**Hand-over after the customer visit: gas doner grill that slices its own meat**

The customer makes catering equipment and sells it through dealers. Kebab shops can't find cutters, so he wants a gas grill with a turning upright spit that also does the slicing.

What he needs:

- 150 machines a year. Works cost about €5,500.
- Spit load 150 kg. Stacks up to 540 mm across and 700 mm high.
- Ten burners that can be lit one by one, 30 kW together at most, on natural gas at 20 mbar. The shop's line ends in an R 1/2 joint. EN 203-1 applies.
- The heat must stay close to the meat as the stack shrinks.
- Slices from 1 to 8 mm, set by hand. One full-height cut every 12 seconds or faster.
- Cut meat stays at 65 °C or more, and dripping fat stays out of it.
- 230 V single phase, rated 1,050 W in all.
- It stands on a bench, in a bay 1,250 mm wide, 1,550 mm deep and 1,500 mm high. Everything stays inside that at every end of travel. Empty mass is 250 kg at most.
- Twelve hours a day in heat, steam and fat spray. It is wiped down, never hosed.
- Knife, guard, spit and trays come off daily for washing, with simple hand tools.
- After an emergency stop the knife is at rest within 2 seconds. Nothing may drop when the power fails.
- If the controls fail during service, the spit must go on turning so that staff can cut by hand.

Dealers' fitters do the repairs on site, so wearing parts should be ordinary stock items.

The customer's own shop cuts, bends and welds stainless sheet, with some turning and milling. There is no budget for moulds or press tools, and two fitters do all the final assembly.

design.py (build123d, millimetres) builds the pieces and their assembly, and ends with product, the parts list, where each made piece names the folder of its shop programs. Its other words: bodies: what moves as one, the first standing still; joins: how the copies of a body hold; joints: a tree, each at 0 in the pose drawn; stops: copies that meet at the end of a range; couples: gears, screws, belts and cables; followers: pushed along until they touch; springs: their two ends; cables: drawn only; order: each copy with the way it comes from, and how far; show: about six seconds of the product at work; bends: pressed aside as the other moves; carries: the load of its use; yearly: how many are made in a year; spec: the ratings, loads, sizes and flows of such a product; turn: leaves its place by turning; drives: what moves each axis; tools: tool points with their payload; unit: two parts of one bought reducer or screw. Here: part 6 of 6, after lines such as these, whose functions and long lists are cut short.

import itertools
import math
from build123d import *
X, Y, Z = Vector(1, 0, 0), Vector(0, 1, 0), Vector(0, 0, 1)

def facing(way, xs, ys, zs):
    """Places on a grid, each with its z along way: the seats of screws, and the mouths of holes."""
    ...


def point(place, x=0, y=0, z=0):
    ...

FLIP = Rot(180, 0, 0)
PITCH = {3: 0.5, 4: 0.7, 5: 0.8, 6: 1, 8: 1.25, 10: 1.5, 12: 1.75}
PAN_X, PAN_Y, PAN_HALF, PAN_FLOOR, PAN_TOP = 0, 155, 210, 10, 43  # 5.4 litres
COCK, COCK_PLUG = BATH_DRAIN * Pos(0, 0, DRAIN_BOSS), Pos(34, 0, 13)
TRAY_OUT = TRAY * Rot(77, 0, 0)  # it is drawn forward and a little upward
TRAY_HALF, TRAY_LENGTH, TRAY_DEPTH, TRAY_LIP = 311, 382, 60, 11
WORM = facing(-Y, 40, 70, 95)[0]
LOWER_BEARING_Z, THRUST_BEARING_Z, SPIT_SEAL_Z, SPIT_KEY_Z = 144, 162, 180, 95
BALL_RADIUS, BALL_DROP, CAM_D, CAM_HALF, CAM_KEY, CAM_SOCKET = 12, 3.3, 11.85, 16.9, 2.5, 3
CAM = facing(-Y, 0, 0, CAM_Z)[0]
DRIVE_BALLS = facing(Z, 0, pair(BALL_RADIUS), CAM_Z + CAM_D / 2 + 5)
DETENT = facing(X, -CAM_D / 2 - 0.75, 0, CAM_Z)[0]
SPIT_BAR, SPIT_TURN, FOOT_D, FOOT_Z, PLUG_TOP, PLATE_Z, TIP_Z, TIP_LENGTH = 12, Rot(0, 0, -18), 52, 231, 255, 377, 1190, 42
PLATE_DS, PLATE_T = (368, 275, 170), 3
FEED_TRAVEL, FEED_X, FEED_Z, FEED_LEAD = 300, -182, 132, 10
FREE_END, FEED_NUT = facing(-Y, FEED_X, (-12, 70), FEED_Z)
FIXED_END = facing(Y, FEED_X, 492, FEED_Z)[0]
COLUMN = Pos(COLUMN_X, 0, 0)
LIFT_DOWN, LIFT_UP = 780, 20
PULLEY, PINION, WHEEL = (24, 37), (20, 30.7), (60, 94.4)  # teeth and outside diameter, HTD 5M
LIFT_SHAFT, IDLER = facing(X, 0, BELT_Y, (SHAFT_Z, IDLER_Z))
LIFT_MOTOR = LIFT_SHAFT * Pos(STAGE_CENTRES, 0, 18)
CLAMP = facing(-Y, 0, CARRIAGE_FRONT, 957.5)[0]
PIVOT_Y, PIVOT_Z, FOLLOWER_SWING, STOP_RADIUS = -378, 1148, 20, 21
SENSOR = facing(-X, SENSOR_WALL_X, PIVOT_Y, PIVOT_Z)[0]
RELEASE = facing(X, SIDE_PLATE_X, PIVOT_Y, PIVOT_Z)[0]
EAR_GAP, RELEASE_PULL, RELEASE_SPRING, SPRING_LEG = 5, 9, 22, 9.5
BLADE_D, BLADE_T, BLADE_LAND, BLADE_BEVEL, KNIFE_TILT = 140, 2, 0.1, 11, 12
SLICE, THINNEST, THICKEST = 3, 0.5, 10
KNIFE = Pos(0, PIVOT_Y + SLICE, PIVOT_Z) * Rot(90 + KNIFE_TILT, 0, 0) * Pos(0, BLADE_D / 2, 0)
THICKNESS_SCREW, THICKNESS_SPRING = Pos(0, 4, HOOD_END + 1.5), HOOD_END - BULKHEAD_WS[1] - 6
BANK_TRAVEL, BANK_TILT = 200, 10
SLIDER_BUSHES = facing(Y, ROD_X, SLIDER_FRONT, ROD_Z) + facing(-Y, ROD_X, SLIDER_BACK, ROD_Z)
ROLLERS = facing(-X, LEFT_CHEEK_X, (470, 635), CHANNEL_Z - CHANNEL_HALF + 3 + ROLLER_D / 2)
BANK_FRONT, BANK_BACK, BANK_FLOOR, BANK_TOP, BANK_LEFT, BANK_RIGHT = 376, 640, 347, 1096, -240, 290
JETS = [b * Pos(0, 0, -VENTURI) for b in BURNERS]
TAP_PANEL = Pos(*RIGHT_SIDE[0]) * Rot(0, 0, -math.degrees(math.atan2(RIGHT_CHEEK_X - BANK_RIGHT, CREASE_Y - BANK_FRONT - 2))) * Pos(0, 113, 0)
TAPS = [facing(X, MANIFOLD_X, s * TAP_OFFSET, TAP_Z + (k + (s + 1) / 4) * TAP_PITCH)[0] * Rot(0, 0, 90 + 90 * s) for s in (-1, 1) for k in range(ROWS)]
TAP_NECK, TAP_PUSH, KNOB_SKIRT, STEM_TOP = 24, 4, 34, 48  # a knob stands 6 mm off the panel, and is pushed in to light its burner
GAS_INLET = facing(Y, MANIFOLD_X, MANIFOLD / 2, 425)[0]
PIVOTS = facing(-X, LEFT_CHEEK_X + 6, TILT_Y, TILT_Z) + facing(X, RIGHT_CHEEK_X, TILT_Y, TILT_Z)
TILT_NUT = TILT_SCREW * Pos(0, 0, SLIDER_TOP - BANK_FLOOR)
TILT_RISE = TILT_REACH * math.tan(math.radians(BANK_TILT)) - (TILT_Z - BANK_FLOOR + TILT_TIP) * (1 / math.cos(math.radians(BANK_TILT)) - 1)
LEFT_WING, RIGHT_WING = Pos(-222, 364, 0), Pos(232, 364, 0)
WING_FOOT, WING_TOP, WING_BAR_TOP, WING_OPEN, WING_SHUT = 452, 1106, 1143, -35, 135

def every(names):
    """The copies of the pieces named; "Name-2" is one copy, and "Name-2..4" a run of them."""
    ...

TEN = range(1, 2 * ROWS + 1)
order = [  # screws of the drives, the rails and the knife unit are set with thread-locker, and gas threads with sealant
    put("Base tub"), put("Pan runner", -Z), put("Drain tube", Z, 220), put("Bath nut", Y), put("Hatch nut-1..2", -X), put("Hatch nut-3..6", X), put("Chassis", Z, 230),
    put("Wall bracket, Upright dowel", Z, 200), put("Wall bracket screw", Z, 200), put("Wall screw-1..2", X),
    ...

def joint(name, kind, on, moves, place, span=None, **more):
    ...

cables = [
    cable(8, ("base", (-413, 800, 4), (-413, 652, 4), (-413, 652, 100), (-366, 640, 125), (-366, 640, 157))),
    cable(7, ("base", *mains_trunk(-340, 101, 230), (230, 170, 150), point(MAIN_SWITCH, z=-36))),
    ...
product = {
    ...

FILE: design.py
    "joints": [
        joint("spit", "hinge", "base", "spit", Pos(0, 0, THRUST_BEARING_Z)),
        joint("worm", "hinge", "base", "worm", WORM),
        joint("hub release", "hinge", "spit", "release cam", CAM, holds_by=every("Detent ball, Release cam")),
        joint("detent", "slide", "spit", "detent", DETENT, [-0.8, 0]),
        joint("front ball", "slide", "spit", "front ball", DRIVE_BALLS[0], [0.1 - BALL_DROP, 0]),
        joint("rear ball", "slide", "spit", "rear ball", DRIVE_BALLS[1], [0.1 - BALL_DROP, 0]),
        joint("fat pan", "slide", "base", "fat pan", facing(X, PAN_X, PAN_Y, PAN_TOP)[0], [0, 2 * PAN_HALF], comes_out=True),
        joint("drain cock", "hinge", "base", "cock", COCK * COCK_PLUG, [-90, 0]),
        joint("tray", "slide", "base", "tray", TRAY_OUT, [0, TRAY_LENGTH], loose=True),
        joint("feed", "slide", "base", "column", FEED_NUT * FLIP, [0, FEED_TRAVEL]),
        joint("feed screw", "hinge", "base", "feed screw", FIXED_END),
        joint("lift", "slide", "column", "arm", Pos(point(COLUMN * CLAMP)), [-LIFT_DOWN, LIFT_UP]),
        joint("lift shaft", "hinge", "column", "lift shaft", COLUMN * LIFT_SHAFT),
        joint("lift rotor", "hinge", "column", "lift rotor", COLUMN * LIFT_MOTOR),
        joint("idler", "hinge", "column", "idler", COLUMN * IDLER),
        joint("thickness", "slide", "arm", "knife unit", KNIFE * FLIP, [THINNEST - SLICE, THICKEST - SLICE]),
        joint("thickness screw", "hinge", "knife unit", "thickness screw", KNIFE * THICKNESS_SCREW * FLIP, [360 * (THINNEST - SLICE), 360 * (THICKEST - SLICE)]),
        joint("knife", "hinge", "knife unit", "blade", KNIFE),
        joint("follower", "hinge", "arm", "follower", SENSOR, [0, 2 * FOLLOWER_SWING]),
        joint("follower release", "slide", "arm", "release pin", RELEASE, [0, RELEASE_PULL]),
        joint("burner slide", "slide", "base", "carriage", SLIDER_BUSHES[1], [0, BANK_TRAVEL], holds_by=every("Slide thumb screw, Slide rod")),
        joint("front roller", "hinge", "carriage", "front roller", ROLLERS[0]),
        joint("rear roller", "hinge", "carriage", "rear roller", ROLLERS[1]),
        joint("tilt screw", "screw", "carriage", "tilt screw", TILT_NUT, [0, 360 * TILT_RISE / PITCH[8]], pitch=PITCH[8]),
        joint("burner tilt", "hinge", "carriage", "bank", PIVOTS[0], [0, BANK_TILT], holds_by=every("Clamp spacer, Right cheek")),
        joint("left wing", "hinge", "bank", "left wing", LEFT_WING * Pos(0, 0, BANK_TOP), [0, WING_SHUT], holds_by=every("Wing thumb screw-1, Bank top")),
        joint("right wing", "hinge", "bank", "right wing", RIGHT_WING * Pos(0, 0, BANK_TOP) * FLIP, [WING_OPEN, WING_SHUT], holds_by=every("Wing thumb screw-2, Bank top")),
        *(joint(f"tap {k}", "turn-slide", "bank", f"tap {k}", TAP_PANEL * TAPS[k - 1], {"turn": [-90, 0], "slide": [-TAP_PUSH, 0]}) for k in TEN),
    ],
    "stops": [
        {"joint": "feed", "at": 0, "between": every("Feed sled, Feed buffer-1")},
        {"joint": "feed", "at": FEED_TRAVEL, "between": every("Feed sled, Feed buffer-2")},
        {"joint": "lift", "at": LIFT_UP, "between": every("Lift buffer-1, Left head plate")},
        {"joint": "lift", "at": -LIFT_DOWN, "between": every("Lift buffer-3, Idler lug-1")},
        {"joint": "thickness", "at": THINNEST - SLICE, "between": every("Guide rod-1, Saddle")},
        *({"joint": "follower", "at": end, "between": every("Left ear, Follower stop pin")} for end in (0, 2 * FOLLOWER_SWING)),
        {"joint": "burner slide", "at": 0, "between": every("Slide bush-2, Rod block-2")},
        {"joint": "burner slide", "at": BANK_TRAVEL, "between": every("Roller-1, Channel stop")},
        *({"joint": "burner tilt", "at": end, "between": every("Clamp lever, Right cheek")} for end in (0, BANK_TILT)),
    ],
    "couples": [
        {"follows": "worm", "drive": "spit", "ratio": 30, "between": every("Worm, Worm wheel"), "unit": True},
        {"follows": "feed screw", "drive": "feed", "ratio": -360 / FEED_LEAD, "between": every("Ball screw, Ball nut"), "unit": True},
        {"follows": "lift shaft", "drive": "lift", "ratio": -360 / (5 * PULLEY[0]), "between": every("Lift pulley, Belt grip"), "belt": "Lift belt-1"},
        {"follows": "idler", "drive": "lift shaft", "between": every("Idler pulley, Lift pulley"), "belt": "Lift belt-1"},
        {"follows": "lift rotor", "drive": "lift shaft", "between": every("Stage pinion, Stage wheel"), "belt": "Stage belt-1"},
        {"follows": "thickness", "drive": "thickness screw", "ratio": PITCH[6] / 360, "between": every("Rear bulkhead, Thickness screw")},
    ],
    "followers": [
        *({"joint": name, "between": [ball, "Release cam-1"], "toward": -1} for name, ball in zip(("front ball", "rear ball"), every("Drive ball"))),
        {"joint": "detent", "between": every("Detent ball, Release cam"), "toward": 1},
        {"joint": "burner tilt", "between": every("Tilt lug, Tilt screw"), "toward": -1},
    ],
    "bends": [every(names) for names in ("Slot brush, Spine foot", "Slot brush, Cable clip", "Slot lip-1, Lift cheek-1", "Slot lip-2, Lift cheek-2")],
    "springs": [
        {"copy": "Release spring-1", "from": ["arm", point(RELEASE, z=31)], "to": ["release pin", point(RELEASE, z=9)]},
        {"copy": "Thickness spring-1", "from": ["arm", point(KNIFE * THICKNESS_SCREW, z=-1.5 - THICKNESS_SPRING)], "to": ["knife unit", point(KNIFE * THICKNESS_SCREW, z=-1.5)]},
        {"copy": "Follower spring-1", "from": ["arm", point(SENSOR, SPRING_LEG, 0, 11.5)], "to": ["follower", point(SENSOR, 1 - SPRING_LEG, 0, 27)]},
    ],

    "drives": [
        {"joint": "feed", "by": every("Feed motor, Feed rotor"), "rated": 600, "peak": 1200, "speed": 80, "brake": False},
        {"joint": "lift", "by": every("Lift motor, Lift rotor"), "rated": 400, "peak": 640, "speed": 200, "brake": True},
        {"joint": "spit", "by": every("Spit motor, Spit rotor"), "rated": 25, "peak": 36, "speed": 36, "brake": False},
        {"joint": "knife", "by": every("Knife motor, Knife rotor"), "rated": 0.4, "peak": 0.9, "speed": 18000, "brake": False},
    ],
    "tools": [{"on": "Blade guard-1", "at": point(KNIFE, y=-BLADE_D / 2), "payload_kg": 3}, {"on": "Large plate-1", "at": [0, 0, PLATE_Z + PLATE_T], "payload_kg": 150}],
    "carries": [{"on": ["Small plate-1"], "newtons": 1472}],
    "cables": cables,
    "order": order,
    "show": [
        {"move": {"feed": 100, "follower": FOLLOWER_SWING, "knife": -1080}, "seconds": 1.3},
        {"move": {"lift": -680, "feed": 130, "follower": FOLLOWER_SWING - 3, "knife": -4680}, "seconds": 3.4},
        {"move": {"feed": 60, "follower": 0, "knife": -5400}, "seconds": 0.9},
        {"move": {"lift": 0, "spit": 100, "knife": -7200}, "seconds": 3.4},
    ],
    "spec": {
        "grams": 218000, "volts": 230, "watts": 1050,  # 400 W for the robot and 650 W for the warmer
        "hot": {"Warmer-1": 110, **{plaque: 850 for plaque in every("Plaque")}},
        "flows": [
            {"of": "gas", "bar": 0.03, "in": point(TAP_PANEL * GAS_INLET, z=160), "out": point(JETS[0], z=10), "open": {"tap 1.turn": 0}, "shut": {"tap 1.turn": -90}, "bore": 2},  # one of ten alike
            {"of": "water", "bar": 0.01, "in": point(COCK, z=-8), "out": point(COCK * COCK_PLUG, 38), "open": {"drain cock": -90}, "shut": {"drain cock": 0}, "bore": 8},
        ],
    },
}
